**Heavy-lift hybrid octocopter drone**

**Who it is for**
- Regional fire services and farm operators who lift loads where no vehicle gets through.
- They maintain it in their own workshops, with plain machines and standard metric hardware.

**What it must do**
- Carry 200 kg, slung below its middle, at sea level. The load may snatch to twice its weight.
- Fly for at least 45 minutes with that load.
- Cruise at up to 15 m/s.
- Make a controlled landing after any one rotor drive fails.
- Survive a landing at twice its full weight.

**Size, mass and supply**
- Dry mass: 360 kg.
- Turning rotors stay inside a 7.2 m square.
- For the trailer, no piece may exceed 2.3 x 2.3 x 1.7 m.
- Two people make it ready to fly within an hour.
- The drive supply is 500 V DC nominal, to suit the operators' test equipment.

**Environment and safety**
- Outdoors, in rain and dust, at 0 to 35 °C.
- Heat or fire at the engine must be kept from the fuel and the flight controls.
- It must not power up when it is wrongly or only partly assembled.

**Volume and cost**
- 24 aircraft a year.
- Parts and labour: at most €180,000 each. Tooling has to pay for itself at this volume.
- Processes and suppliers are open.

**Design reasoning**

**What 200 kg means for the rotors**

The mass target gives 360 + 40 fuel + 200 = 600 kg at take-off. My estimate for an aluminium airframe is 416 kg dry, so I size everything for 656 kg.

- Hover lift: 656 x 9.81 / 8 = 804 N a rotor.
- Peak lift at 2,460 rpm: 804 x (2,460 / 1,930)² = 1,306 N.
- Bending at an arm's socket mouth: 1,306 N x 1.338 m = 1.75 kN m.
- Landing at twice the weight: 656 x 9.81 x 2 / 4 = 3.2 kN a leg.

**Layout, weighed at the limits**

| Question | Taken | Rejected, and why |
|---|---|---|
| Rotors | Eight in one plane, 1,702 mm, on a 4,800 mm circle | Four stacked pairs. The trailer caps propellers at 2.3 m; four such discs have 16.6 m² against 18.2, and at the same tip speed each motor needs about 95 N m, not 67 |
| Packing | Arms that plug into the hub | Arms that fold up: the motor axis would stand at 826 + 1,338 = 2,164 mm, over the 1.7 m limit |
| Structure | Aluminium tube and sheet | Carbon laminate: lighter, but it costs moulds and hand work at 24 a year |
| Propeller hub | Teetering | Rigid: the uneven lift of forward flight would bend the slender arm twice a turn |

Neighbouring rotor axes are 1,837 mm apart, which leaves 135 mm between discs.

**Eight drives, and one of them dead**

Hover takes 67 N m at 1,930 rpm. The direct-drive outrunner gives 70 N m lasting and 140 at peak, so no reducer is needed. Shaft power is 8 x 67 x 202 rad/s = 108 kW, or about 117 kW from the bus.

If one drive stops, the others can balance lift, roll, pitch and yaw. Going round from the dead one, they carry 1.35, 1.5, 0.65, 1, 0.65, 1.5 and 1.35 times their hover lift. The worst needs 1.5 x 67 = 100 N m, which is below peak but over the lasting 70.

The lower bearing, an angular-contact 7206, takes 804 N of lift and 700 N of spring preload. A 6206 steadies the shaft above it.

Each propeller swings 7° each way on a 12 mm pin, skewed 45° so that a rising blade loses pitch. I estimate that steady cruise needs 5 to 6°.

**An arm that comes off but doesn't rattle**

The tube is 70 x 2 mm. Just past the spigot's stub, the bending stress is 1,306 x 1,222 / 7,062 = 226 MPa, under half the yield of 7075-T6. Fatigue isn't in that sum.

The spigot goes 140 mm into its socket. A guide pin sets the motor upright before the contacts meet, a 12 mm sprung pin holds the arm in, and a hand lever closes the slit mouth. A coding pin refuses an arm of the wrong rotor hand. Trailing contacts in all eight plugs form interlock loops, which stay open while any arm is out or only half home.

The 2 kg controller rests on four soft mounts of 3 N/mm: √(12,000 / 2) / 2π = 12 Hz. The rotor turns at 32 Hz and its blades pass at 64 Hz.

**A hub that takes eight levers**

Two 3 mm decks stand 90 mm apart. At the outer dowels an arm's moment is 1,306 N x 1.47 m = 1.92 kN m. It becomes 1.92 kN m / 93 mm = 21 kN in each deck, which the dowels carry over from the socket. Skirts between the sockets carry shear. Two channel beams carry engine and hook.

Each leg leans 40° and is braced 91 mm inboard of its skid. Landing bends it by 3.2 kN x 91 mm = 291 N m, which is 42 MPa in 55 x 55 x 2 mm tube.

**Power, fuel and heat**

The generator set gives 140 kW. Hover takes 117 and the five fans up to 2 x (5 + 2) + 2 = 16, so 133 kW in all, or 266 A at 500 V. Two buffer packs start the engine and cover gusts. They hold 2 x 6.6 Ah x 451 V = 6 kWh, on paper three minutes of hover if the engine stops.

Equal tanks fore and aft of the engine keep the balance as fuel burns, provided both are drawn down alike. The engine stands in a ventilated stainless box that parts it from tanks, radiators and avionics. Two radiators have to shed about 120 kW; I estimate a capacity of 165 kW at 30 °C and 142 kW at 40 °C.

**Pieces for 24 aircraft a year**

| Family | Material | Process, and what it asks |
|---|---|---|
| Decks | 7075-T6 | Laser; dowel holes reamed with the sockets |
| Sockets, spigots, motor bases, bells | 7075-T6 | Turned, then milled; round forms first |
| Motor mounts, teeter yokes | 7075-T6 | Milled from block |
| Shafts | 42CrMo4 | Turned; bearing seats ground |
| Frame, legs, beams | 6061-T6 | Sawn stock; flat mitres |
| Skids | 6061-T6 | Bent soft, then aged |
| Walls, skirts | 5052-H32 | Laser and brake; one thickness, relieved corners |
| Firewalls, pan, wells | Stainless 304 | Laser, folded or rolled |
| Canopy, covers; ducts | ASA; PC | Vacuum-formed; sloping sides |
| Tanks | HDPE | Rotationally moulded; round corners |
| Skid collars | EPDM | Pressed in a two-part mould |

The cost aim decides this list: stock sections and laser-cut sheet need almost no tooling, and forming tools are simple. I buy motors' active parts, controllers, propellers, generator set, packs, radiators, fans, hook, connectors and avionics.

**Leads and hoses**

Two 16 mm² leads, an earth and two signal leads run inside each tube, through slim ovals under the controller. Each arm draws 29 A in hover and has a 100 A fuse. Two separate CAN rings serve two autopilots; their trunks rise through different tank bays, never through the engine's box. Both generator leads hang in one loose loop, which takes up the engine's shake.

**Assembly and service**

Sockets, skirts and beams go on the lower deck, and the upper deck closes it. Landing gear, firewalls, body frame and walls follow, then engine, tanks and radiators from above, and the fire lid. Motors are built on the bench; a draw bar lowers their magnets over the stator. In the field, arms go in by hand and propellers are pinned on. Four belly hatches open the electrics.

**Check against the brief**

- 200 kg at sea level: to be tested. At 15 °C hover takes 133 of 140 kW and 67 of 70 N m on paper, which is a thin margin. At 35 °C thin air raises the need to about 137 kW while the engine weakens, so payload must come down: missed there.
- Load snatch: to be tested. The hook beam sees only 69 MPa, but its bolts also bend the 3 mm flanges of the channel beams.
- 45 minutes: to be tested. 40 kg of fuel at 0.30 kg/kWh and 141 kW at the engine's shaft gives 57.
- 15 m/s: to be tested. A gust or quick turn at top speed without payload may touch the teeter stops.
- One drive lost: to be tested. How long motors and controllers bear 100 N m has to be worked out first; the bus then needs about 146 kW, 6 of them from the packs.
- Landing at twice the weight: legs 42 MPa, skids 70 MPa on paper, if all four legs share it; to be tested. Touching down on one skid doubles both: work that out against the softened metal at the welds before release.
- Dry mass 360 kg: missed, at about 416. With full tanks and 600 kg at take-off, it carries 144 kg.
- 7.2 m square: met; the turning rotors stay inside a 6.5 m circle.
- Trailer: met. The hub with its gear is 2.02 x 2.02 x 1.48 m; an arm with its motor is 1.6 m long, and a propeller 1.7 m.
- Ready in an hour: to be tested.
- 500 V: met; the bus holds the packs' 122 cells at 4.1 V each, which is 500 V.
- Rain, dust, 0 to 35 °C: sealing and cooling to be tested.
- Fire separation: built in; to be tested.
- Wrong assembly: coding and interlocks guard the arms; to be tested. Nothing detects an arm pin left in its rest position, an open clamp lever, a missing propeller or one of the wrong hand: missed there.
- Own workshops: screws, nuts and bearings are standard metric; whether plain machines suffice has to be tried on a bearing change and a new arm tube.
- 24 a year: the processes need no heavy tooling, but whether the forming tools and moulds pay for themselves isn't shown; that needs quotes.
- €180,000: not costed. Aluminium stock, laser-cut sheet and formed covers serve it, but parts and labour must be priced before release.

The slender arms are my main trade-off. Their bending and twisting modes lie near the blade passing rate, so a ground vibration test comes before flight. A standing blade at its teeter stop clears the controller by only about 5 mm. The stop button lies inside the rotor circle and serves only for work on the ground.

None of these changes is in the model that follows; 1 to 6 and the buyer's answer to 7 hold up its release:

1. Make the teeter yokes taller, for more swing and more room above the controllers; gusts and blade bending set the height.
2. Rework the arm tubes' wall until their modes clear the blade rate, and work out their fatigue life at the rivet holes and ovals; this may add weight.
3. Carry the hook bolts' pull into the channels' webs with brackets, sized for the snatch.
4. Put coded magnets in the propellers; a sensor on each arm must read them, turned by hand, before the drives get power. Add switches for arm pins and levers to the interlock loops.
5. Add a hand-held stop whose own receiver opens all contactors on the ground, from outside the rotors.
6. Choose a generator set that gives 137 kW at 35 °C, plus a reserve and what the weight added by 1 to 6 takes. Check the new take-off weight against the motors too: their lasting 70 N m end at 656 x 70 / 67 = 685 kg.
7. Ask the buyer: is 416 kg dry, plus what these changes add, acceptable, or should I price carbon laminate? Whether laminate can save the 56 kg over target and the additions is still to be worked out.

design.py (build123d, millimetres) builds the pieces and their assembly, and ends with product, the parts list, where each made piece names the folder of its shop programs. Its other words: bodies: what moves as one, the first standing still; joins: how the copies of a body hold; joints: a tree, each at 0 in the pose drawn; stops: copies that meet at the end of a range; cables: drawn only; order: each copy with the way it comes from, and how far; show: about six seconds of the product at work; bends: pressed aside as the other moves; yearly: how many are made in a year; spec: the ratings, loads, sizes and flows of such a product; drives: what moves each axis; tools: tool points with their payload; balances: it walks, flies, swims or balances; tolerances: datums, sizes and fits that matter, by piece. Part 1 of 6:

FILE: design.py
"""Heavy-lift hybrid octocopter: eight plug-in arms on a two-deck hub, a welded body frame, two skids."""
import math
from collections import namedtuple
from statistics import fmean

from build123d import *


# ---------------------------------------------------------------- layout
ARMS = 8
ARM_ANGLES = [360 / ARMS * (k + 0.5) for k in range(ARMS)]
BLADE_ANGLES = [114, 152, 22, 78, 116, 157, 15, 70]
MOTOR_R = 2400  # motor circle
ARM_Z = 826
ROTOR_D = 1702
CLEAR = {3: 3.4, 4: 4.5, 5: 5.5, 6: 6.6, 8: 9}
PITCH = {3: 0.5, 4: 0.7, 5: 0.8, 6: 1, 8: 1.25, 10: 1.5, 12: 1, 20: 1.5, 22: 1.5, 25: 1.5, 30: 1.5, 33: 2, 60: 2}
CORE = {3: 2.5, 4: 3.3, 5: 4.2, 6: 5, 8: 6.8, 10: 8.5, 20: 18.5}
RIVET_HOLE, RIVET_NUT_HOLE, BIG_RIVET_NUT_HOLE, CLINCH_HOLE, BIG_CLINCH_HOLE = 4.2, 7, 11, 6.4, 8.7
GROMMET_HOLE, SMALL_GROMMET_HOLE, GLAND_HOLE, PANEL_HOLE, LAMP_HOLE = 25, 14, 25.4, 22.3, 12
GROMMET_WALL, GROMMET_LIP, WASHER_T = 3, 1.2, 1.6
WASHER, SMALL_WASHER = (8.4, 16, WASHER_T), (5.3, 10, 1)
NUT_HEAD, BIG_NUT_HEAD = 1, 1.5  # heads of the rivet nuts
LEAD_IN = 0.5
PIN_FIT = 0.02  # the dowels of the sockets sit in holes reamed so much under size

# ---------------------------------------------------------------- hub
HUB = 765  # half across the flats
DECK_T, DECK_GAP = 3, 90  # aluminium
FLOOR_Z, CEILING_Z = ARM_Z - DECK_GAP / 2, ARM_Z + DECK_GAP / 2
BELLY_Z, DECK_Z = FLOOR_Z - DECK_T, CEILING_Z + DECK_T
TONGUE_R, TONGUE_TIP, TONGUE_ROOT = 950, 52, 95
SKIN, STIFF_SKIN, SKIN_R, FLANGE = 0.8, 1.2, 2, 22  # the stiffer sheet is for shear webs, and for the walls that carry switches and fillers
SKIRT_AT, SKIRT_L, SKIRT_RIVET_IN = 755, 510, 13
SKIRT_RIVETS = (-210, -126, -42, 42, 126, 210)
BEAM_X, BEAM_W, BEAM_T, BEAM_L = 170, 40, 3, 1456  # load beams
BEAM_LINE = BEAM_X + 22  # rivets and bolts in their flanges
BEAM_RIVETS = (60, 125, 255, 325, 560, 640, 715)  # each side of the middle
STIFFENER, STIFFENER_Y, STIFFENER_RIVETS = (25, 2, 330), 98, (-140, -47, 47, 140)  # angles on the upper deck, which the arms' lift puts in compression
HATCH_LAP, HATCH_T, HATCH_SCREW, HATCH_GAP = 22, 2, 12, 1  # hatches in the belly, each on a foam gasket
FUSE_WAY, FUSE_WAY_Y, UNIT_WAY = (276, 164), 122, (200, 130)
PILLAR_D, PILLAR_SPAN = 16, 100
BULKHEAD_Y, BULKHEAD_RIVETS, BULKHEAD_WAY = (208, -568), (-130, -60, 60, 130), (148, -18)  # they close the power bay between the load beams
SHEAR_PIN_D, SHEAR_PIN_L, SHEAR_PIN_V = 8, 14, 20  # dowels that take each socket's pull and push into the decks

# ---------------------------------------------------------------- arm joint
SOCKET_R, MOUTH_R = 745, 1062
SOCKET_L = MOUTH_R - SOCKET_R
SOCKET_D, SOCKET_BORE, SOCKET_BACK_BORE, SOCKET_DEEP = 80, 64, 74, 150  # bores
LAND_L, HEAD_L, HEAD_D, WAIST_R = 24, 34, 100, 2.5
SOCKET_RELIEF, SOCKET_RELIEF_D, RELIEF_RAMP = (200, 281), 70, 8  # the spigot bears at its two ends only
SOCKET_SCREW_R, SOCKET_SCREW_V = (757, 930), 35
PIN_R, PIN_D, PIN_THREAD, PIN_TRAVEL = 1044, 12, 20, 12
LEVER_R, LEVER_DROP, LEVER_SEAT, SLIT_W, SLIT_L = PIN_R, 38.5, 26, 3, 112
CROSS_CUT_W, CROSS_CUT_DROP, CROSS_CUT_R = 6, 12, 2  # under the socket, behind its head: it frees the two jaws
SPIGOT_IN, SPIGOT_PLAY, SPIGOT_BORE, SPIGOT_FLANGE, SPIGOT_STUB = 140, 0.1, 52, 6, 110  # the hard anodising takes 0.04 of the play
STUB_FILLET, STUB_TAPER_L, STUB_MOUTH = 1.5, 45, 62  # the stub thins toward its end, so that the glue has no hard edge
STUB_BORE, STUB_CONE_L, PLUG_FILLET = 57, 16, 2
ROOT_RIVET_D, ROOT_RIVET_HOLE, ROOT_GRIP, ROOT_RIVETS = 6.4, 6.5, 6.9, (22, 58)  # on each side of the tube, from its end
GUIDE_D, GUIDE_L, GUIDE_AT, GUIDE_IN = 6, 12, 50, 3  # a pin in the socket's wall sets the arm upright before the contacts meet
KEYWAY_PLAY, KEYWAY_DEEP, KEYWAY_MOUTH, KEYWAY_FLARE_L = 0.1, 3.5, 16, 12
RECEPTACLE_D, CONNECTOR_FLANGE, CONNECTOR_PLAY, SOCKET_VENT_D = 40, 4, 0.2, 3
SEAL_BORE, SEAL_T = 42, 3  # a sponge ring between the connector's halves, squeezed to 2
DOG_D, DOG_L, DOG_SCREW_L, PLUG_SCREW_AT = 3.5, 2.5, 8, 14  # ISO 4028 M5
EARTH_AT, EARTH_LUG_L, EARTH_LUG_T, EARTH_BARREL = (39.5, 14), 16, 1, 5.5  # on the socket's bare back face, for the receptacle's earth contact

# ---------------------------------------------------------------- arm
TUBE_D, TUBE_WALL, GLUE_LINE = 70, 2, 0.2  # aluminium
STUB_D = TUBE_D - 2 * TUBE_WALL - 2 * GLUE_LINE
MOUNT_L, MOUNT_W, MOUNT_TOP, MOUNT_BOTTOM = 120, 80, 42, 51
MOUNT_FLANGE_W, MOUNT_FLANGE_T, MOUNT_KEEL, MOUNT_CHINE, MOUNT_FILLET = 132, 6, 54, 20, 8.5
MOUNT_FLANGE_L, MOUNT_END_TOP, MOUNT_WINDOW, MOUNT_WINDOW_DROP = 76, 39, (54, 32, 6.5), 28  # in the motor's shade the mount is relieved
MOUNT_SCREW_X, MOUNT_SCREW_DROP, MOUNT_SCREW_SEAT = 38, 42.5, 18
TUBE_R = MOUTH_R + SPIGOT_FLANGE + 1  # its end stops on the stub's fillet
TUBE_L = MOTOR_R + MOUNT_L / 2 - TUBE_R
SLEEVE_L, SLEEVE_BORE, SLEEVE_CAP = 122, 62, 2
ESC_R, ESC_Z, ESC_L, ESC_W, ESC_H, ESC_LUG_T = 1824, 58, 168, 60, 85, 4
CHAMBER, CHAMBER_Z, CHAMBER_LID, TERMINAL_Z = (36, 46, 44), 8, (44, 59, 2), 30  # a terminal chamber at each end of the controller, behind a lid in its side
ISOLATOR_D, ISOLATOR_H, ISOLATOR_NECK, SPOOL_D, SPOOL_T = 16, 24, 13, 7, 1  # the controller's lugs lie in soft hollow mounts, which ring below the rotor's speed
ISOLATOR_TIP, ISOLATOR_WALL, ISOLATOR_RIM = 11, 1.5, 4
GLAND_X, GLAND, GLAND_H = 61, (40, 16), 6  # under the controller, out of the rain
OVAL_W, OVAL_FLANK_R, OVAL_END_R, OVAL_ANGLE = 16, 38, 4.5, 17  # the leads' ways below it are slim ovals, since the arm shakes most there
SADDLE_SPAN, SADDLE_T, SADDLE_D, SADDLE_TOP, SADDLE_SLIT = 190, 10, 82, 63, 10
SADDLE_SCREW_Z, ESC_SCREW_V = 42, 20
OVAL_R, GROMMET_R = (ESC_R - GLAND_X, ESC_R + GLAND_X), MOTOR_R - 80
DRAIN_D, DRAIN_R = 4, MOTOR_R - 68  # under the tube, where it hangs lowest

# ---------------------------------------------------------------- motor, from the mount's top face
BASE_D, BASE_T, BASE_BOSS_D, BASE_BOSS_T = 200, 4, 140, 10
PILOT_D, PILOT_H = 70, 2.5
MOTOR_PCD, VENTS, VENT_D, VENT_R = 126, 8, 40, 76
TOWER_D, SHOULDER_D, STATOR_Z, STATOR_D, STATOR_L, END_TURNS = 72, 100, 27, 180, 62, 10
SLOTS, MAGNETS, AIR_GAP, MAGNET_T = 36, 42, 1, 4
TOOTH_L, BACK_IRON, CARRIER_RIM, CARRIER_WALL, CARRIER_BOSS_D = 22, 4, 1.5, 2.5, 10
DOWEL_D, DOWEL_L, DOWEL_R, STATOR_SCREW_SEAT = 6, 35, 44, 6
BEARING_BORE, BEARING_D, BEARING_W, BEARING_Z = 30, 62, 16, (12, 74)  # 7206 and 6206
CLIP_T, CLIP_GROOVE_D, CLIP_GROOVE_W = 2, 65, 2.15  # DIN 472, 62 x 2
LIP_D, LIP_T, LIP_GAP, LOCKNUT_D, LOCKNUT_H = 55, 3, 0.4, 45, 9
CLIP_GAP = 0.2  # under the lift bearing
WAVE_D, WAVE_H, WAVE_T, WAVES = 61, 5, 2.4, 4  # four nested turns of 0.6
INNER_SPACER_D, OUTER_SPACER_BORE, SPACER_PLAY = 36, 55, 0.2
SHAFT_SHOULDER_D, SHAFT_FLANGE_D, SHAFT_FLANGE_T, SHAFT_BORE, SHAFT_PILOT, SHAFT_TOP = 38, 72, 8, 18.5, 20, 146
SHAFT_HOLLOW, SHAFT_UPPER_BORE, SHAFT_UPPER_HOLLOW = 85, 15, 138
DRAW_THREAD, DRAW_THREAD_L = 20, 20  # in the shaft's foot, for the bar that lowers the magnets over the stator and lifts them off
CAN_D, CAN_T, CAN_SKIRT_T, CAN_Z = 196, 3, 1.5, 11
BELL_Z, BELL_SPIGOT, BELL_RIM, BELL_H, BELL_D, BELL_HUB_D = 106, 9, 4, 28, 198, 76
VANES, VANE_W, BELL_WINDOW_D, VANE_FILLET = 6, 8, 180, 6.5
COVER_D, COVER_T, COVER_PCD = 206, 1, 180
ROTOR_PCD, ROTOR_BOLTS, ROTOR_HUB_D, ROTOR_HUB_H = 54, 6, 80, 26
# Each propeller teeters on a pin, so that the uneven lift of forward flight doesn't reach the arm twice a turn. The pin is skewed, so that a blade that rises loses pitch
TEETER, TEETER_SKEW, TEETER_PIN_D, TEETER_NUT = 7, 45, 12, 10  # degrees each way, degrees, ISO 7379 12 x 100 and its thread
YOKE_L, YOKE_GAP, YOKE_T, YOKE_LUG_W, YOKE_SCREW_SEAT = 100, 72, 26, 26, 5.5  # the yoke is so high that a blade at its stop clears the controller
HUB_PLAY, HUB_FLAT_W = 0.4, 31
BUMPER_D, BUMPER_H, BUMPER_AT, YOKE_POCKET_D, BUMPER_SEAT = 12, 20, 31, 14, 11  # two rubber bumpers hold a standing propeller level
BELL_SCREWS, BELL_SCREW_SEAT, BELL_RELIEF_D = 3, 12, 40
# radius, chord, thickness, pitch angle, drop
BLADE = [(25, 36, 25, 0, 0), (90, 70, 16, 9, 0), (170, 104, 13, 18, 0), (260, 116, 12, 17.5, 0), (450, 102, 9, 14, 0),
         (650, 76, 6, 11, 0), (790, 54, 4.5, 9, 0), (832, 44, 4, 8.5, 3), (ROTOR_D / 2 - 0.5, 30, 3, 8.5, 12)]
CAMBER = 0.055  # of the chord, outside the root

# ---------------------------------------------------------------- landing gear
LEG, LEG_WALL, LEG_R = 55, 2, 4
LEG_Y, POST_X, HIP_X, HIP_Z, SPLAY = 340, 735, 415, 685, 40
SKID_X, SKID_D, SKID_WALL, SKID_STRAIGHT, SKID_BEND_R, SKID_BEND, SKID_TIP = 826, 50, 2.5, 1600, 100, 60, 45
COLLAR_D, COLLAR_L, COLLAR_Y, COLLAR_WALL, COLLAR_WEB = 136, 90, 432, 13, 20
SKID_Z, COPE_AT = COLLAR_D / 2, 3
PAD_T, PAD_VENT, HIP_PAD = 8, 10, (80, 128)
THICK_WALL = 3  # of the gear's tubes that are welded to pads
PAD_IN, PAD_OUT, PAD_HALF, PAD_HOLE = 742, 948, 50, (886, -6, 52)  # the hole saves weight

# ---------------------------------------------------------------- body
RIM_Z, POST_TOP = 1280, 1250
RAIL, DEEP_RAIL, RAIL_WALL, FRAME_PAD_T = 30, 60, 1.5, 4
BAY_Y, BAY_X, WAIST_X, END_Y = 345, 740, 360, 565  # outer faces of the rails
NOSE_X, NOSE_TUBE_W, NOSE_SLOPE, NOSE_PANEL_W = 305, 40, 27, 626
STAY_W, STAY_T, STAY_RISE, NOSE_STAY_GAP, STAY_Y, NOSE_STAY_X = 30, 4, 78, 52, 348, 322
WELD_ROOM = 8
WALL_RIVET_Z, TOP_RIVET_Z = 1245, 1265
BAY_WALL_RIVETS, BAY_FOOT_RIVETS = (-134, 0, 134), (-80, 0, 80)
BAY_SIDE_RIVET_Y, BAY_SIDE_RIVET_Z, BAY_SIDE_W = 323, (1005, 1110, 1215), 664
CREASE_Z, TUCK, BAY_SIDE_FOOT, BAY_SIDE_FOOT_RIVETS = 975, 45, 456, (-200, -90, 90, 200)  # below its crease the bay's side slopes inward
STUB_Y = (BAY_Y + END_Y - SKIN_R) / 2  # the stub rails end short of the walls' bends
END_RIVETS, STUB_RIVETS, END_FOOT = (-300, -120, 120, 300), (STUB_Y - 55, STUB_Y + 55), (385, 535)
NOSE_RIVETS, APRON_RIVETS, CHEEK_RIVETS = (150, 245, 335), (30, 105), (75, 210, 320)
NOSE_SEAM, SEAM_W = 128, 3  # up the slope, between apron and panel
LAMP_X, LAMP_Z, SWITCH_Y, SWITCH_Z = 25, 1262, 452, (1105, 990)
FIREWALL_T, FIREWALL_R, FIREWALL_RIVETS, FIREWALL_END_RIVET = 0.4, 1, (-250, 0, 250), 265
CORNER_RIVET_Y, CORNER_RIVET_Z = 333, (905, 1000, 1095, 1190)  # where two firewalls lap
# The engine stands in a stainless box: floor pan, four walls, and a lid that also shuts the two tank bays off from the canopy. Five wells lead through both decks to the open air.
# One holds the exhaust, and one feeds the engine through a hose. A fan on the left air well draws the box's air out; it comes in through the rear left well, and through the right air well, which is also the drain
PAN, PAN_Z = (768, 738), DECK_Z + FIREWALL_T
WELL_D, WELL_T, WELL_L, WELL_FLANGE, WELL_FLANGE_T, WELL_RIVETS = 106, 0.5, 120, (150, 116, 40), 0.8, (64, 20)
AIR_WELL_D, AIR_WELL_L, AIR_WELL_FLANGE, AIR_WELL_RIVETS = 136, 97, (190, 146, 20), (84, 20)
WELL_X, WELL_Y, EXHAUST_WELL = 285, 245, (0, 286)
Fan = namedtuple("Fan", "bore hub height flange screw")  # the flange's thickness, and its four screws from the middle
BAY_FAN, REAR_FAN, FAN_WALL, GUARD_PITCH = Fan(AIR_WELL_D - 2 * WELL_T, 45, 60, 6, 60), Fan(160, 50, 60, 10, 64), 3, 11
REAR_FAN_AT = 92  # the second fan of each duct lies inside its rear slope, so far down it
GRILLE_SLOT, GRILLE_PITCH, GRILLE_COUNT, GRILLE_Z = (20, 88, 5), (24, 94), (12, 3), 180  # a second inlet, in each bay's rear wall
FLANGE_R = 20
SHELL_SHEET, SHELL = 2.5, 2.1  # formed sheet, which thins
SHELL_Z, GASKET_T = RIM_Z + NUT_HEAD, 1.5
LID_Z = SHELL_Z + FIREWALL_T  # the fire lid's top
CANOPY_Z = LID_Z + SMALL_WASHER[2]
# height, then x from, x to and half the length in y, inside the shell
CANOPY_ROWS = [(0, -335, 335, 541), (14, -333, 333, 539), (36, -314, 314, 501), (190, -178, 178, 283)]
CANOPY_FLANGE = (-WAIST_X, WAIST_X, END_Y)
CANOPY_SCREWS = [(349, 200), (250, 555)]
PANE, PANE_LAP = (260, 460, 2), 20  # the pale pane in the canopy's top, over the antennas
BAY_MID = 545
BAY_COVER_ROWS = [(0, -172, 165, 316), (12, -170, 163, 314), (66, -158, 68, 255)]
BAY_COVER_FLANGE = (-183, 191, 341)
BAY_COVER_SCREWS = [(-125, 330), (180, 290)]
INLET_X, INLET = -10, (120, 340)
DUCT_ROWS = [(0, -125, 125, 237), (36, -121, 121, 232), (172, -100, 100, 100)]
DUCT_FLANGE, DUCT_SCREWS, DUCT_MOUTH = (-150, 150, 262), [(140, 170)], 176
FAN_D, FAN_H, FAN_HUB_D, FAN_SCREW, FAN_LEG, FAN_LEG_R = 182, 80, 70, 72, 50, 94
DISC_D, DISC_FLAT_D, DISC_DROP, DISC_T, DISC_BEND_R = 240, 208, 14, 1.2, 6

# ---------------------------------------------------------------- power plant and electrics
BUFFER_D, BUFFER_H, BUFFER_Y = 40, 30, 190
GENSET_Z, CRANK_H, EXHAUST_Y, EXHAUST_Z, EXHAUST_D, EXHAUST_SCREW = DECK_Z + BIG_NUT_HEAD + BUFFER_H, 140, 290, 758, 50, 37
SILENCER, SILENCER_Y, JACKET_T = (104, 260), 248, 10
EXHAUST_FLANGE, EXHAUST_FLANGE_T, EXHAUST_GASKET_T, TAIL_PIPE = (96, 58), 4, 1, (75, 100, 45, 75)
LOCK_WASHER = (6.5, 10.8, 1.8)
COOLANT_HOSE, FUEL_HOSE, BLEED_HOSE, SLEEVED_LEAD = 28, 14, 8, 8  # outside; the fuel hose and the leads in the engine bay with their fire sleeves
HOSE_Y, HOSE_Z, NIPPLE_Z, FUEL_X, TANK_LEAD_X, FUEL_Z = 100, 930, 1000, 250, 215, 1196
HEADER, HEADER_X, HEADER_Z, HEADER_RIVET, BLEED_Y, BLEED_Z = (120, 58, 125), -460, 1130, 75, 284, 1200
TANK, TANK_Y, TANK_WALL, TANK_R, TANK_CROWN, ULLAGE = (584, 184, 300), 460, 3.5, 12, 8, 15  # filling stops so far under the ceiling
NECK_D, NECK_H, NECK_BORE, NECK_HOLE, NECK_FLANGE, NECK_GASKET, NECK_RECESS = 60, 24, 46, 50, (72, 4), (47, 55, 2), (56, 1.6)  # M60 x 2
SPUD_X, SPUD_D, SPUD_H, SPUD_HOLE, SPUD_FLANGE, ELBOW_R, ELBOW_END = -215, 38, 20, 36, (52, 4), 28, -273
FILLER_HOSE, FILLER_HOSE_WALL, FILLER_HOSE_GRIP, FILLER_END = (-245, -317), 4, 0.4, -287
FILLER_Z, FILLER_BORE, FILLER_FLANGE, FILLER_RIVET = DECK_Z + TANK[2] + SPUD_H + ELBOW_R, 33, (70, 2), 20  # in the far side wall at each end of the body
CHOCK_Y = 86.5  # from the tank's middle to the angles that keep its foot
STRAP_W, STRAP_T, LINER_T = 25, 1.2, 7  # the liner is 10 thick before the strap squeezes it
STRAP_SCREW_X = TANK[0] / 2 + LINER_T + 9
STRAP_Y = NECK_FLANGE[0] / 2 + 2 + STRAP_W / 2
CLEANER, CLEANER_AT = (90, 270), (85, 20, GENSET_Z + CRANK_H + 160)
SNORKEL_D, SNORKEL_WALL, SNORKEL_SLOPE, SNORKEL_R, SNORKEL_Z = 76, 1.5, 30, 80, 970
INTAKE_HOSE_WALL, INTAKE_HOSE_LAP, INTAKE_HUMP = 3, 20, 10
RADIATOR, RADIATOR_SCREWS, AIR_WAY = (250, 460, 3), (130, 255), (220, 420)  # its frame stands on the deck, and its two cores lean together like a roof over the flue
RADIATOR_CORE, RADIATOR_SLOPE, EAVE_H, RIDGE_H, GABLE_T = (190, 476, 45), 55, 15, 200, 2
FLUE_FLANGE, FLUE_FLANGE_L, FLUE_RIVET_OUT, FLUE_SIDE_RIVETS, FLUE_END_RIVETS = 36, 376, 27, (-165, -55, 55, 165), (-75, 0, 75)
PACK, PACK_Z, PACK_SCREWS, PACK_FOOT = (170, 430, 170), DECK_Z + RIDGE_H + 15, (60, 233), 5
PACK_RAIL_Y, PACK_RAIL_L, PACK_RAIL_T, PACK_RAIL_RIVETS, PACK_LEAD_Y = 250, 180, 2, (24, 70), 305
PACK_RAIL_SHELF, PACK_RAIL_GUSSET, PACK_RAIL_WINDOW, PACK_RAIL_RELIEF = 32, (80, 20), (120, 140, 20), 14
BOX_PLATE, BOX_Y, BOX_LIFT, BOX_POSTS, INSERT_D = (284, 380, 12), -24, 12, (55, 72), 10
BAR_T, FUSE_Y, FUSE_X, MINUS_X, FEED_Y, CONTACTOR_Y, CONTACTOR_SCREW = 3, (-105, -47, 47, 105), (11, 89), 122, -142, -188, 45
MINUS_OFFSET, PACK_FEED_X, LUG_T, FEED_LUG_T, BLADE_T, TERMINAL_H, GUARD_T = 22, 34, 1.5, 3.5, 2, 12, 1.5
INPUT_Y, MINUS_FEED_Y, LUG_L, FEED_LUG_L, FEED_LUG_H = -42, -202, 26, 34, 18
BOX_Z = CEILING_Z - BOX_LIFT - GUARD_T - BOX_PLATE[2]  # the plate's face, which looks down at the hatches
BRANCH_RISE, BATTERY_WAY, SIGNAL_WAY, RING_WAYS = 9, (190, 9), (330, 20), (375, 600)  # through the beams: along them, and over their middle; ring B lies as far under it
BOARD, BOARD_Y, BOARD_SCREWS, BOARD_LIFT = (170, 110, 1.6), -400, (80, 50), 10
CONVERTER, CONVERTER_AT = (70, 110, 32), (45, 440)
HOOK_BEAM, HOOK_SCREW_X, HOOK_BOLT_Y, HOOK_H = (440, 60, 30, 3), 45, 14, 120
RADAR, RADAR_Y, BELLY_WAYS = (90, 60, 24), -530, [(0, -290), (95, -530)]
SWITCH_WAY, FAN_WAY, FAN_LEAD_WAY, ENGINE_WAY = (336, SWITCH_Y), (BAY_MID, -226), (305, -255), (55, -285)
VENT_WAY, VENT_OUTLET, VENT_THREAD = (-336, 505), (-600, 390), 12  # of the rear tank: through the upper deck, and out of the belly, far to the side of the exhaust
AVIONICS_DECK, AVIONICS_LIP, AVIONICS_END, AVIONICS_SCREW_X, BLANKET = (270, 2 * BAY_Y, 1.5), 16, 644, (52, 156, 260), (640, 612, 10)
TRUNK_WAY, LID_WAY = (-335, 387), (-60, 378)  # trunk B rises through the rear tank bay, and trunk A, half a turn round, through the front one
TRAY, TRAY_Y, DAMPERS, DAMPER_H = (240, 130, 2), -90, (108, 53), 15
AUTOPILOT, AUTOPILOT_X = (70, 100, 24), 48
RADIO, RADIO_AT, BACKUP, BACKUP_AT, MAST_Y, MAST_H = (80, 120, 30), (90, 110), (50, 150, 48), (-90, 110), 245, 150
UNIT_SCREW = 20  # the bought boxes have two M4 underneath, this far each side of the middle

# ---------------------------------------------------------------- drawing aids
LOW = (Align.CENTER, Align.CENTER, Align.MIN)
HIGH = (Align.CENTER, Align.CENTER, Align.MAX)
X, Y, Z = Vector(1, 0, 0), Vector(0, 1, 0), Vector(0, 0, 1)
Bore = namedtuple("Bore", "at way d deep thread ream", defaults=(0, False))  # thread: its length, where the hole is tapped


def sin(a):
    return math.sin(math.radians(a))


def cos(a):
    return math.cos(math.radians(a))


def tan(a):
    return math.tan(math.radians(a))


def turn(x, y, a):
    return x * cos(a) - y * sin(a), x * sin(a) + y * cos(a)


def ring_of(r, count, start=0):
    return [turn(r, 0, start + 360 * k / count) for k in range(count)]


def four(x, y):
    return [(x, y), (-x, y), (-x, -y), (x, -y)]


def outline(corners):
    """A face through corners (x, y) or (x, y, radius)."""
    spots, ends = [Vector(*c[:2]) for c in corners], []
    for k, (p, corner) in enumerate(zip(spots, corners)):
        back, on = (spots[k - 1] - p).normalized(), (spots[(k + 1) % len(spots)] - p).normalized()
        r, half = corner[2] if len(corner) > 2 else 0, back.get_angle(on) / 2
        ends.append((p + back * (r / tan(half)), p + (back + on).normalized() * (r / sin(half) - r), p + on * (r / tan(half))) if r else (p, p, p))
    edges = []
    for (a, middle, b), after in zip(ends, ends[1:] + ends[:1]):
        edges += [Edge.make_three_point_arc(a, middle, b)] if (a - b).length > 1e-6 else []
        edges += [Edge.make_line(b, after[0])] if (b - after[0]).length > 1e-6 else []
    face = Face(Wire(edges))
    return face if face.normal_at().Z > 0 else -face


def oblong(x0, x1, y0, y1, r=0):
    return outline([(x0, y0, r), (x1, y0, r), (x1, y1, r), (x0, y1, r)])


def window(x, y, w, h, r=25):
    return oblong(x - w / 2, x + w / 2, y - h / 2, y + h / 2, r)


def half_section(profile, axis=Axis.Z):
    """Half of a turned piece's section, from (diameter, length) pairs."""
    face = outline([(d / 2, *rest) for d, *rest in profile])
    return (Plane.XZ if axis == Axis.Z else Plane((0, 0, 0), x_dir=Y, z_dir=-Z)) * face


def folded(line, t, r):
    """The section of a folded sheet: line is one of its faces, and the metal lies to the left of it."""
    spots, near, far = [Vector(*p) for p in line], [], []
    for k, p in enumerate(spots):
        ways = [(b - a).normalized() for a, b in zip(spots[max(k - 1, 0):k + 1], spots[max(k - 1, 0) + 1:k + 2])]
        normals = [Z.cross(w) for w in ways]
        q = p + (normals[0] + normals[-1]) * (t / (1 + normals[0].dot(normals[-1])))
        left = ways[0].cross(ways[-1]).Z
        inner = r[k] if isinstance(r, list) else r
        radii = (0, 0) if len(ways) == 1 else (inner + t, inner) if left > 0 else (inner, inner + t)
        near.append((p.X, p.Y, radii[0]))
        far.append((q.X, q.Y, radii[1]))
    return outline(near + far[::-1])


def block(x0, x1, y0, y1, z0, z1, mode=Mode.ADD):
    with Locations(((x0 + x1) / 2, (y0 + y1) / 2, (z0 + z1) / 2)):
        Box(abs(x1 - x0), abs(y1 - y0), abs(z1 - z0), mode=mode)


def rod(at, way, d, length, mode=Mode.ADD):
    with Locations(Plane(at, z_dir=way)):
        Cylinder(d / 2, length, align=LOW, mode=mode)


def drill(bores):
    for b in bores:
        if b.thread:
            rod(b.at, b.way, b.d, b.thread, Mode.SUBTRACT)
        if b.deep > b.thread:
            rod(b.at, b.way, CORE[b.d] if b.thread else b.d, b.deep, Mode.SUBTRACT)


def plate(face, t, holes=(), windows=()):
    """A flat piece on z = 0, with holes (x, y, diameter) and windows."""
    with BuildPart() as piece:
        with BuildSketch():
            add(face)
            for window in windows:
                add(window, mode=Mode.SUBTRACT)
            for d in sorted({h[2] for h in holes}):
                with Locations(*[h[:2] for h in holes if h[2] == d]):
                    Circle(d / 2, mode=Mode.SUBTRACT)
        extrude(amount=t)
    return piece.part


def disc(d):
    return Face(Wire.make_circle(d / 2))


def sized(spots, d):
    return [(x, y, d) for x, y in spots]


def turned(profile, axis=Axis.Z, bores=()):
    with BuildPart() as piece:
        revolve(half_section(profile, axis), axis)
        drill(bores)
    return piece.part


def sleeve(bore, d, length, edge=0):
    if not edge:
        return [(bore, 0), (d, 0), (d, length), (bore, length)]
    return [(bore, edge), (bore + 2 * edge, 0), (d - 2 * edge, 0), (d, edge), (d, length - edge), (d - 2 * edge, length), (bore + 2 * edge, length), (bore, length - edge)]


Tube = namedtuple("Tube", "w h wall r length start end bores", defaults=(0, 0, ()))  # along z; the mitres lean with x


def square_tube(tube):
    w, h, wall, r, length, start, end, bores = tube
    with BuildPart() as piece:
        with BuildSketch(Plane.XY.offset(-2 * w)):
            add(oblong(-w / 2, w / 2, -h / 2, h / 2, r))
            add(oblong(wall - w / 2, w / 2 - wall, wall - h / 2, h / 2 - wall, max(r - wall, 0)), mode=Mode.SUBTRACT)
        extrude(amount=length + 4 * w)
        split(bisect_by=Plane((0, 0, 0), z_dir=(-sin(start), 0, cos(start))), keep=Keep.TOP)
        split(bisect_by=Plane((0, 0, length), z_dir=(-sin(end), 0, cos(end))), keep=Keep.BOTTOM)
        drill(bores)
    return piece.part


def at(origin, z=Z, x=None):
    return Plane(origin, z_dir=z, x_dir=x).location if x is not None else Plane(origin, z_dir=z).location


def on_top(spots, z):
    return [Pos(x, y, z) for x, y in spots]


def beneath(spots, z):
    return [at((x, y, z), -Z, X) for x, y in spots]


def each(outer, inner):
    return [a * b for a in outer for b in inner]


BOTH = [Rot(0, 0, 0), Rot(0, 0, 180)]
SIDES = (1, -1)


def twice(*places):
    return each(BOTH, places)


# ================================================================ arm joint
LAND_AT = [r - SOCKET_R - LAND_L / 2 for r in SOCKET_SCREW_R]
SOCKET_WAISTS = [(LAND_AT[0] + LAND_L, LAND_AT[1]), (LAND_AT[1] + LAND_L, SOCKET_L - HEAD_L)]
SOCKET_INSIDE = [(SOCKET_BACK_BORE + 2, 0), (SOCKET_BACK_BORE, 1), (SOCKET_BACK_BORE, SOCKET_DEEP), (RECEPTACLE_D, SOCKET_DEEP),
                 (RECEPTACLE_D, SOCKET_L - SOCKET_DEEP), (SOCKET_BORE, SOCKET_L - SOCKET_DEEP), (SOCKET_BORE, SOCKET_L - PLUG_FILLET), (SOCKET_BORE + 2 * PLUG_FILLET, SOCKET_L)]
SOCKET_DECK_BORES = {side: [Bore((r - SOCKET_R, v, side * DECK_GAP / 2), -side * Z, 8, 22.5, 18.5) for r in SOCKET_SCREW_R for v in (-SOCKET_SCREW_V, SOCKET_SCREW_V)] for side in SIDES}
LEVER_X, LEVER_SPOT = LEVER_R - SOCKET_R, 14
PIN_BORE = Bore((PIN_R - SOCKET_R, -DECK_GAP / 2, 0), Y, PIN_THREAD, 15, 15)
LEVER_BORES = [Bore((LEVER_X, -DECK_GAP / 2, -LEVER_DROP), Y, LEVER_SPOT, DECK_GAP / 2 - LEVER_SEAT),
               Bore((LEVER_X, -LEVER_SEAT, -LEVER_DROP), Y, CLEAR[8], LEVER_SEAT), Bore((LEVER_X, 0, -LEVER_DROP), Y, 8, 21, 17)]
FLOOR_X, SPIGOT_R = SOCKET_L - SOCKET_DEEP, MOUTH_R - SPIGOT_IN
CROSS_CUT_X = SOCKET_L - HEAD_L - WAIST_R - 0.5 - CROSS_CUT_W / 2
GUIDE_BORE = Bore((SPIGOT_R + GUIDE_AT - SOCKET_R, -SOCKET_D / 2, 0), Y, GUIDE_D - PIN_FIT, 10, ream=True)
RECEPTACLE_SCREW_X, RECEPTACLE_WALL = (SOCKET_DEEP + FLOOR_X) / 2, (SOCKET_D - RECEPTACLE_D) / 2 + 1
SOCKET_JIG_BORES = [Bore((RECEPTACLE_SCREW_X, -SOCKET_D / 2, 0), Y, 5, RECEPTACLE_WALL, RECEPTACLE_WALL), Bore((FLOOR_X + 2, 0, -SOCKET_D / 2), Z, SOCKET_VENT_D, 9), Bore((0, *EARTH_AT), X, 5, 13, 10)] + [
    Bore((SOCKET_SCREW_R[1] - SOCKET_R, s * SHEAR_PIN_V, side * DECK_GAP / 2), -side * Z, SHEAR_PIN_D - PIN_FIT, SHEAR_PIN_L - DECK_T + 1.5, ream=True) for side in SIDES for s in SIDES]
RELIEF_PROFILE = [(SOCKET_BORE, SOCKET_RELIEF[1]), (SOCKET_RELIEF_D, SOCKET_RELIEF[1] - RELIEF_RAMP), (SOCKET_RELIEF_D, SOCKET_RELIEF[0] + RELIEF_RAMP), (SOCKET_BORE, SOCKET_RELIEF[0])]


def make_arm_socket():
    """Square lands for the decks, round between them, and a slit mouth that the lever draws shut. A hole at the bore's floor lets air and water out."""
    corner = 1.5 * DECK_GAP
    outside = [(corner, 0)]
    for a, b in SOCKET_WAISTS:
        outside += [(corner, a), (SOCKET_D, a, WAIST_R), (SOCKET_D, b, WAIST_R), (corner, b)]
    outside[-1:] = [(HEAD_D, SOCKET_L - HEAD_L), (HEAD_D, SOCKET_L - 1), (HEAD_D - 2, SOCKET_L)]
    with BuildPart() as socket:
        revolve(half_section(outside + SOCKET_INSIDE[::-1], Axis.X), Axis.X)
        revolve(half_section(RELIEF_PROFILE, Axis.X), Axis.X, mode=Mode.SUBTRACT)
        block(0, SOCKET_L, -DECK_GAP / 2, DECK_GAP / 2, -DECK_GAP / 2, DECK_GAP / 2, Mode.INTERSECT)
        with BuildSketch(Plane.XY.offset(-DECK_GAP / 2)):
            with Locations((SOCKET_L, 0)):
                SlotOverall(2 * SLIT_L, SLIT_W)
        extrude(amount=DECK_GAP / 2, mode=Mode.SUBTRACT)
        extrude(Plane.XZ * oblong(CROSS_CUT_X - CROSS_CUT_W / 2, CROSS_CUT_X + CROSS_CUT_W / 2, -DECK_GAP, -CROSS_CUT_DROP, CROSS_CUT_R), DECK_GAP, both=True, mode=Mode.SUBTRACT)
        drill(SOCKET_DECK_BORES[1] + SOCKET_DECK_BORES[-1] + LEVER_BORES + SOCKET_JIG_BORES + [PIN_BORE, GUIDE_BORE])
    return socket.part


PLUG_D = SOCKET_BORE - SPIGOT_PLAY
SPIGOT_L = SPIGOT_IN + SPIGOT_FLANGE + SPIGOT_STUB
SPIGOT_PLUG = [(PLUG_D - 2, 0), (PLUG_D, 2), (PLUG_D, SPIGOT_IN, PLUG_FILLET), (SOCKET_D, SPIGOT_IN)]
SPIGOT_SEAT = [(STUB_D - 1, SPIGOT_L), (STUB_D, SPIGOT_L - LEAD_IN), (STUB_D, SPIGOT_IN + SPIGOT_FLANGE, STUB_FILLET), (SOCKET_D, SPIGOT_IN + SPIGOT_FLANGE)]
SPIGOT_INSIDE = [(STUB_MOUTH, SPIGOT_L), (STUB_BORE, SPIGOT_L - STUB_TAPER_L), (STUB_BORE, SPIGOT_IN + STUB_CONE_L), (SPIGOT_BORE, SPIGOT_IN), (SPIGOT_BORE, LEAD_IN), (SPIGOT_BORE + 1, 0)]
INDEX_BORE = Bore((PIN_R - SPIGOT_R, -PLUG_D / 2, 0), Y, PIN_D + 0.4, 8)


def root_holes(start, d, deep):
    return [Bore((start + x, s * d / 2, 0), -s * Y, ROOT_RIVET_HOLE, deep, ream=True) for s in SIDES for x in ROOT_RIVETS]


SPIGOT_BORES = root_holes(TUBE_R - SPIGOT_R, STUB_D, 5.5) + [Bore((PLUG_SCREW_AT, PLUG_D / 2, 0), -Y, 5, 7, 7)]


def keyway():
    """Along x from the spigot's nose; its flared mouth finds the guide pin from ten degrees off."""
    half, end = (GUIDE_D + KEYWAY_PLAY) / 2, GUIDE_AT + GUIDE_D
    side = [(-GUIDE_D, KEYWAY_MOUTH / 2, 3), (0, KEYWAY_MOUTH / 2, 3), (KEYWAY_FLARE_L, half, 3), (end, half, 3)]
    return outline([(x, -y, r) for x, y, r in side] + side[::-1])


def make_arm_spigot():
    with BuildPart() as spigot:
        revolve(half_section(SPIGOT_PLUG + SPIGOT_SEAT[::-1] + SPIGOT_INSIDE, Axis.X), Axis.X)
        extrude(Plane.XZ.offset(PLUG_D / 2) * keyway(), KEYWAY_DEEP, dir=Y, mode=Mode.SUBTRACT)
        drill(SPIGOT_BORES + [INDEX_BORE])
    return spigot.part


# ================================================================ arm
CROSS_HOLE = 8.2
TUBE_BORES = root_holes(0, TUBE_D, 2 * TUBE_WALL) + [Bore((GROMMET_R - TUBE_R, 0, TUBE_D / 2), -Z, GROMMET_HOLE, 10), Bore((MOTOR_R - TUBE_R, -TUBE_D / 2, 0), Y, CROSS_HOLE, TUBE_D),
                                                     Bore((DRAIN_R - TUBE_R, 0, -TUBE_D / 2), Z, DRAIN_D, 2 * TUBE_WALL)]


def oval(grow=0):
    side = OVAL_W / 2 + grow + (OVAL_FLANK_R + grow) * (1 / cos(OVAL_ANGLE) - 1)
    tip = side / tan(OVAL_ANGLE)
    return outline([(tip, 0, OVAL_END_R + grow), (0, side, OVAL_FLANK_R + grow), (-tip, 0, OVAL_END_R + grow), (0, -side, OVAL_FLANK_R + grow)])


def make_arm_tube():
    """One jig drills the root's rivet holes and the motor's cross hole, so that the motor stands upright."""
    with BuildPart() as tube:
        revolve(half_section(sleeve(TUBE_D - 2 * TUBE_WALL, TUBE_D, TUBE_L), Axis.X), Axis.X)
        for r in OVAL_R:
            extrude(Pos(r - TUBE_R, 0, 0) * oval(), TUBE_D, dir=Z, mode=Mode.SUBTRACT)
        drill(TUBE_BORES)
    return tube.part


SLEEVE_PROFILE = [(SLEEVE_BORE, 0), (STUB_D - 1, 0), (STUB_D, LEAD_IN), (STUB_D, SLEEVE_L), (TUBE_D - 1, SLEEVE_L), (TUBE_D - 1, SLEEVE_L + SLEEVE_CAP - 1),
                  (TUBE_D - 3, SLEEVE_L + SLEEVE_CAP), (0, SLEEVE_L + SLEEVE_CAP), (0, SLEEVE_L), (SLEEVE_BORE, SLEEVE_L)]
SLEEVE_BORES = [Bore((SLEEVE_L - MOUNT_L / 2, -STUB_D / 2, 0), Y, CROSS_HOLE, STUB_D)]


def make_crush_sleeve():
    """Bonded into the tube's end: it bears the clamp, and closes the tube."""
    return turned(SLEEVE_PROFILE, Axis.X, SLEEVE_BORES)


MOTOR_SCREWS = four(*turn(MOTOR_PCD / 2, 0, 1.5 * 360 / VENTS))
MOUNT_HALF = [(MOUNT_KEEL / 2, -MOUNT_BOTTOM, 4), (MOUNT_W / 2, -MOUNT_CHINE, 8), (MOUNT_W / 2, MOUNT_TOP - MOUNT_FLANGE_T, MOUNT_FILLET),
              (MOUNT_FLANGE_W / 2, MOUNT_TOP - MOUNT_FLANGE_T, 2), (MOUNT_FLANGE_W / 2, MOUNT_TOP, 2)]
MOUNT_END_HALF = MOUNT_HALF[:2] + [(MOUNT_W / 2, MOUNT_END_TOP, MOUNT_W / 2)]
MOUNT_SECTION, MOUNT_END_SECTION = (half + [(-y, z, r) for y, z, r in half[::-1]] for half in (MOUNT_HALF, MOUNT_END_HALF))
MOUNT_TOP_BORES = [Bore((x, y, MOUNT_TOP), -Z, CLEAR[8], MOUNT_FLANGE_T) for x, y in MOTOR_SCREWS]

MOUNT_SIDE_BORES = [Bore((0, -MOUNT_W / 2, 0), Y, CROSS_HOLE, MOUNT_W)] + [b for x in (-MOUNT_SCREW_X, MOUNT_SCREW_X) for b in (
    Bore((x, -MOUNT_W / 2, -MOUNT_SCREW_DROP), Y, 12, MOUNT_W / 2 - MOUNT_SCREW_SEAT),
    Bore((x, -MOUNT_SCREW_SEAT, -MOUNT_SCREW_DROP), Y, CLEAR[6], MOUNT_SCREW_SEAT), Bore((x, 0, -MOUNT_SCREW_DROP), Y, 6, 17, 14.5))]
MOUNT_BORE, PILOT_SEAT = TUBE_D + 0.05, PILOT_D + 0.1


def make_motor_mount():
    """Its bore, its top and the tube under it are left bare, and bond the tube to the motor's earth."""
    with BuildPart() as mount:
        extrude(Plane.YZ * outline(MOUNT_END_SECTION), MOUNT_L / 2, both=True)
        extrude(Plane.YZ * outline(MOUNT_SECTION), MOUNT_FLANGE_L / 2, both=True)
        rod((-MOUNT_L / 2, 0, 0), X, MOUNT_BORE, MOUNT_L, Mode.SUBTRACT)
        chamfer([e for e in mount.edges().filter_by(GeomType.CIRCLE) if abs(e.radius - MOUNT_BORE / 2) < 0.01], LEAD_IN)
        block(-MOUNT_L, MOUNT_L, -SLIT_W / 2, SLIT_W / 2, -MOUNT_BOTTOM, 0, Mode.SUBTRACT)
        extrude(Plane.XZ * window(0, -MOUNT_WINDOW_DROP, *MOUNT_WINDOW), MOUNT_W, both=True, mode=Mode.SUBTRACT)
        rod((0, 0, MOUNT_TOP), -Z, PILOT_SEAT, PILOT_H + 0.5, Mode.SUBTRACT)
        drill(MOUNT_TOP_BORES + MOUNT_SIDE_BORES)
    return mount.part


SADDLE_BORES = [Bore((x, SADDLE_TOP, SADDLE_T / 2), -Y, 5, 15.5, 12.5) for x in (-ESC_SCREW_V, ESC_SCREW_V)] + [
    Bore((-ESC_W / 2, SADDLE_SCREW_Z, SADDLE_T / 2), X, CLEAR[5], ESC_W / 2), Bore((ESC_W / 2, SADDLE_SCREW_Z, SADDLE_T / 2), -X, 5, ESC_W / 2, ESC_W / 2)]


def saddle_outline():
    with BuildSketch() as face:
        Circle(SADDLE_D / 2)
        add(oblong(-ESC_W / 2, ESC_W / 2, 0, SADDLE_TOP, 2))
        Circle(TUBE_D / 2 + 0.05, mode=Mode.SUBTRACT)
        add(oblong(-SADDLE_SLIT / 2, SADDLE_SLIT / 2, 0, SADDLE_TOP + 1), mode=Mode.SUBTRACT)
    return face.face()


def make_controller_saddle():
    with BuildPart() as saddle:
        extrude(saddle_outline(), SADDLE_T)
        drill(SADDLE_BORES)
    return saddle.part


# ================================================================ motor
# The lift bearing's outer ring bears on the upper circlip. From that clip the spacer and the wave spring push the top bearing up, and so preload both the way of the lift.
TOWER_TOP = BEARING_Z[1] + BEARING_W + LIP_GAP + LIP_T
CLIP_Z = (BEARING_Z[0] + BEARING_W, BEARING_Z[0] - CLIP_GAP - CLIP_T)
CLIP_GROOVES = (CLIP_Z[0] + CLIP_T - CLIP_GROOVE_W, CLIP_Z[1])
STATOR_SEAT = TOWER_D - 0.05
BASE_TOP_SIDE = [(TOWER_D - 2, TOWER_TOP), (STATOR_SEAT, TOWER_TOP - 3), (STATOR_SEAT, STATOR_Z), (SHOULDER_D, STATOR_Z), (SHOULDER_D, BASE_BOSS_T, 2),
                 (BASE_BOSS_D, BASE_BOSS_T), (BASE_BOSS_D + 20, BASE_T), (BASE_D - 2, BASE_T), (BASE_D, BASE_T - 1)]
BASE_UNDERSIDE = [(PILOT_D - 1, -PILOT_H), (PILOT_D, LEAD_IN - PILOT_H), (PILOT_D, 0), (BASE_D - 2, 0), (BASE_D, 1)]
BASE_INSIDE = [(BEARING_D + 2, -PILOT_H), (BEARING_D, 1 - PILOT_H), (BEARING_D, TOWER_TOP - LIP_T), (LIP_D, TOWER_TOP - LIP_T), (LIP_D, TOWER_TOP)]
BASE_BORES = [Bore((x, y, 0), Z, 8, BASE_BOSS_T, BASE_BOSS_T) for x, y in MOTOR_SCREWS] + [Bore((DOWEL_R, 0, 0), Z, DOWEL_D, STATOR_Z, ream=True)]
STATOR_SCREWS = ring_of(DOWEL_R, 4)[1:]
STATOR_SCREW_HOLES, STATOR_SCREW_POCKETS = ([Bore((x, y, 0), Z, d, deep) for x, y in STATOR_SCREWS] for d, deep in ((CLEAR[5], STATOR_Z), (10, STATOR_SCREW_SEAT)))
STATOR_THREADS = [Bore((x, y, 0), Z, 5, 12, 12) for x, y in STATOR_SCREWS]


def make_motor_base():
    with BuildPart() as base:
        revolve(half_section(BASE_UNDERSIDE + BASE_TOP_SIDE[::-1] + BASE_INSIDE[::-1]), Axis.Z)
        for z in CLIP_GROOVES:
            rod((0, 0, z), Z, CLIP_GROOVE_D, CLIP_GROOVE_W, Mode.SUBTRACT)
        with PolarLocations(VENT_R, VENTS):
            Cylinder(VENT_D / 2, BASE_BOSS_T, align=LOW, mode=Mode.SUBTRACT)
        drill(BASE_BORES + STATOR_SCREW_HOLES + STATOR_SCREW_POCKETS)
    return base.part


SHAFT_RELIEF, RELIEF_D = (BEARING_Z[0] - 2, BEARING_Z[0] + 1.15), 27.6
SHAFT_SEAT_END, SHAFT_FLANGE_Z = BEARING_Z[1] + BEARING_W, BELL_Z - SHAFT_FLANGE_T
SHAFT_PILOT_D, SHAFT_SEAT_D = SHAFT_PILOT - 0.03, BEARING_BORE + 0.01
SHAFT_LOWER = [(BEARING_BORE - 3, 0), (BEARING_BORE, 1.5), (BEARING_BORE, SHAFT_RELIEF[0]), (SHAFT_SEAT_D, SHAFT_RELIEF[1]), (SHAFT_SEAT_D, SHAFT_SEAT_END),
               (SHAFT_SHOULDER_D, SHAFT_SEAT_END), (SHAFT_SHOULDER_D, SHAFT_FLANGE_Z, 2), (SHAFT_FLANGE_D - 1, SHAFT_FLANGE_Z), (SHAFT_FLANGE_D, SHAFT_FLANGE_Z + LEAD_IN)]
SHAFT_UPPER = [(SHAFT_PILOT_D - 2, SHAFT_TOP), (SHAFT_PILOT_D, SHAFT_TOP - 1), (SHAFT_PILOT_D, BELL_Z), (SHAFT_FLANGE_D - 1, BELL_Z), (SHAFT_FLANGE_D, BELL_Z - LEAD_IN)]
ROTOR_SCREWS, BELL_SCREW_AT = ring_of(ROTOR_PCD / 2, ROTOR_BOLTS), ring_of(ROTOR_PCD / 2, BELL_SCREWS, 180 / ROTOR_BOLTS)
SHAFT_BORES = [Bore((x, y, BELL_Z), -Z, d, SHAFT_FLANGE_T, SHAFT_FLANGE_T) for d, spots in ((8, ROTOR_SCREWS), (5, BELL_SCREW_AT)) for x, y in spots]
DRAW_BORE = Bore((0, 0, 0), Z, DRAW_THREAD, DRAW_THREAD_L, DRAW_THREAD_L)


def make_motor_shaft():
    """Its foot is threaded M30 x 1.5 for a KM6 locknut."""
    with BuildPart() as shaft:
        revolve(half_section([(SHAFT_BORE, 0)] + SHAFT_LOWER + SHAFT_UPPER[::-1] + [(0, SHAFT_TOP), (0, SHAFT_HOLLOW + SHAFT_BORE / 2 / tan(59)), (SHAFT_BORE, SHAFT_HOLLOW)]), Axis.Z)
        revolve(half_section([(d, z + SHAFT_RELIEF[0]) for d, z in sleeve(RELIEF_D, BEARING_D, SHAFT_RELIEF[1] - SHAFT_RELIEF[0])]), Axis.Z, mode=Mode.SUBTRACT)
        drill(SHAFT_BORES + [DRAW_BORE, Bore((0, 0, 0), Z, SHAFT_UPPER_BORE, SHAFT_UPPER_HOLLOW)])
    return shaft.part


SPACER_L = BEARING_Z[1] - BEARING_Z[0] - BEARING_W
INNER_SPACER = sleeve(BEARING_BORE + SPACER_PLAY, INNER_SPACER_D, SPACER_L, 0.3)
OUTER_SPACER_L = SPACER_L - CLIP_T - WAVE_H
OUTER_SPACER = sleeve(OUTER_SPACER_BORE, BEARING_D - SPACER_PLAY, OUTER_SPACER_L, 0.3)


def make_inner_spacer():
    return turned(INNER_SPACER)


def make_outer_spacer():
    return turned(OUTER_SPACER)


CAN_BORE = CAN_D - 2 * CAN_T
BELL_SPIGOT_D, BELL_FLOOR = CAN_BORE - 0.1, BELL_SPIGOT + BELL_RIM
BELL_PROFILE = [(SHAFT_PILOT + 2, 0), (BELL_SPIGOT_D - 1, 0), (BELL_SPIGOT_D, LEAD_IN), (BELL_SPIGOT_D, BELL_SPIGOT), (BELL_D, BELL_SPIGOT), (BELL_D, BELL_H),
                (BELL_RELIEF_D, BELL_H), (BELL_RELIEF_D, BELL_SCREW_SEAT), (SHAFT_PILOT, BELL_SCREW_SEAT), (SHAFT_PILOT, 1)]
COVER_SCREWS = ring_of(COVER_PCD / 2, VANES, 180 / VANES)
BELL_BORES = [Bore((x, y, BELL_H), -Z, d, BELL_H) for x, y, d in sized(ROTOR_SCREWS, 8.5) + sized(BELL_SCREW_AT, CLEAR[5])] + [Bore((x, y, BELL_H), -Z, 4, 13, 10) for x, y in COVER_SCREWS]
RING_SCREW_WAYS = [Vector(x, y) for x, y in ring_of(1, VANES, 180 / VANES)]  # through the magnet ring, into the vanes' feet
RING_SCREW_BORES = [Bore(way * (BELL_SPIGOT_D / 2) + Z * (BELL_SPIGOT / 2), -way, 4, 14, 10.5) for way in RING_SCREW_WAYS]
RING_HOLES = [Bore(way * (CAN_D / 2) + Z * (BELL_Z + BELL_SPIGOT / 2 - CAN_Z), -way, CLEAR[4], CAN_T + 1) for way in RING_SCREW_WAYS]
BELL_SCREW_POCKETS = [Bore((x, y, BELL_H), -Z, 10, BELL_H - BELL_SCREW_SEAT) for x, y in BELL_SCREW_AT]


def between_vanes(d):
    """The room between two vanes, from the hub out to the diameter d."""
    half = 180 / VANES
    tip = VANE_W / 2 / sin(half)
    with BuildSketch() as room:
        add(outline([(tip, 0), (tip + d, -d * tan(half)), (tip + d, d * tan(half))]))
        Circle(d / 2, mode=Mode.INTERSECT)
        Circle(BELL_HUB_D / 2, mode=Mode.SUBTRACT)
        fillet(room.vertices().filter_by(lambda v: abs(v.Y) > 1), VANE_FILLET)
    return room.face()


def make_motor_bell():
    """Its spokes are the vanes of the cooling fan."""
    window, outlet = between_vanes(BELL_WINDOW_D), between_vanes(BELL_D + 30)
    with BuildPart() as bell:
        revolve(half_section(BELL_PROFILE), Axis.Z)
        for k in range(VANES):
            extrude(Rot(0, 0, 360 * k / VANES) * window, BELL_FLOOR, dir=Z, mode=Mode.SUBTRACT)
            extrude(Pos(0, 0, BELL_FLOOR) * Rot(0, 0, 360 * k / VANES) * outlet, BELL_H, dir=Z, mode=Mode.SUBTRACT)
        drill(BELL_BORES + RING_SCREW_BORES + BELL_SCREW_POCKETS)
    return bell.part


def make_bell_cover():
    return plate(disc(COVER_D), COVER_T, [(0, 0, SHAFT_PILOT + 0.5)] + sized(ROTOR_SCREWS, CLEAR[8]) + sized(COVER_SCREWS, CLEAR[4]))


# At the end of its teeter the rim of the propeller's hub lies on the yoke.
HUB_Z = YOKE_T + ROTOR_HUB_D / 2 * sin(TEETER) - ROTOR_HUB_H / 2 * (1 - cos(TEETER))
TEETER_Z = HUB_Z + ROTOR_HUB_H / 2
YOKE_H = TEETER_Z + YOKE_LUG_W / 2
YOKE_HOLES = [Bore((x, y, YOKE_T), -Z, CLEAR[8], YOKE_T) for x, y in ROTOR_SCREWS]
YOKE_POCKETS = [Bore((x, y, YOKE_T), -Z, YOKE_POCKET_D, YOKE_T - seat) for spots, seat in ((ROTOR_SCREWS, YOKE_SCREW_SEAT), (ring_of(BUMPER_AT, 2, 90), BUMPER_SEAT)) for x, y in spots]
TEETER_BORE = Bore((YOKE_L / 2, 0, TEETER_Z), -X, TEETER_PIN_D, YOKE_L, ream=True)


def yoke_outline():
    """Round under the propeller's hub, and drawn out to the two lugs."""
    x, y, r = YOKE_L / 2, YOKE_LUG_W / 2, ROTOR_HUB_D / 2
    apex = r / math.sin(math.atan2(y, x) + math.acos(r / math.hypot(x, y)))
    return outline([(x, -y), (x, y), (0, apex, r), (-x, y), (-x, -y), (0, -apex, r)])


def yoke_lug():
    half = YOKE_LUG_W / 2
    return outline([(-half, 0), (half, 0), (half, YOKE_H, half), (-half, YOKE_H, half)])
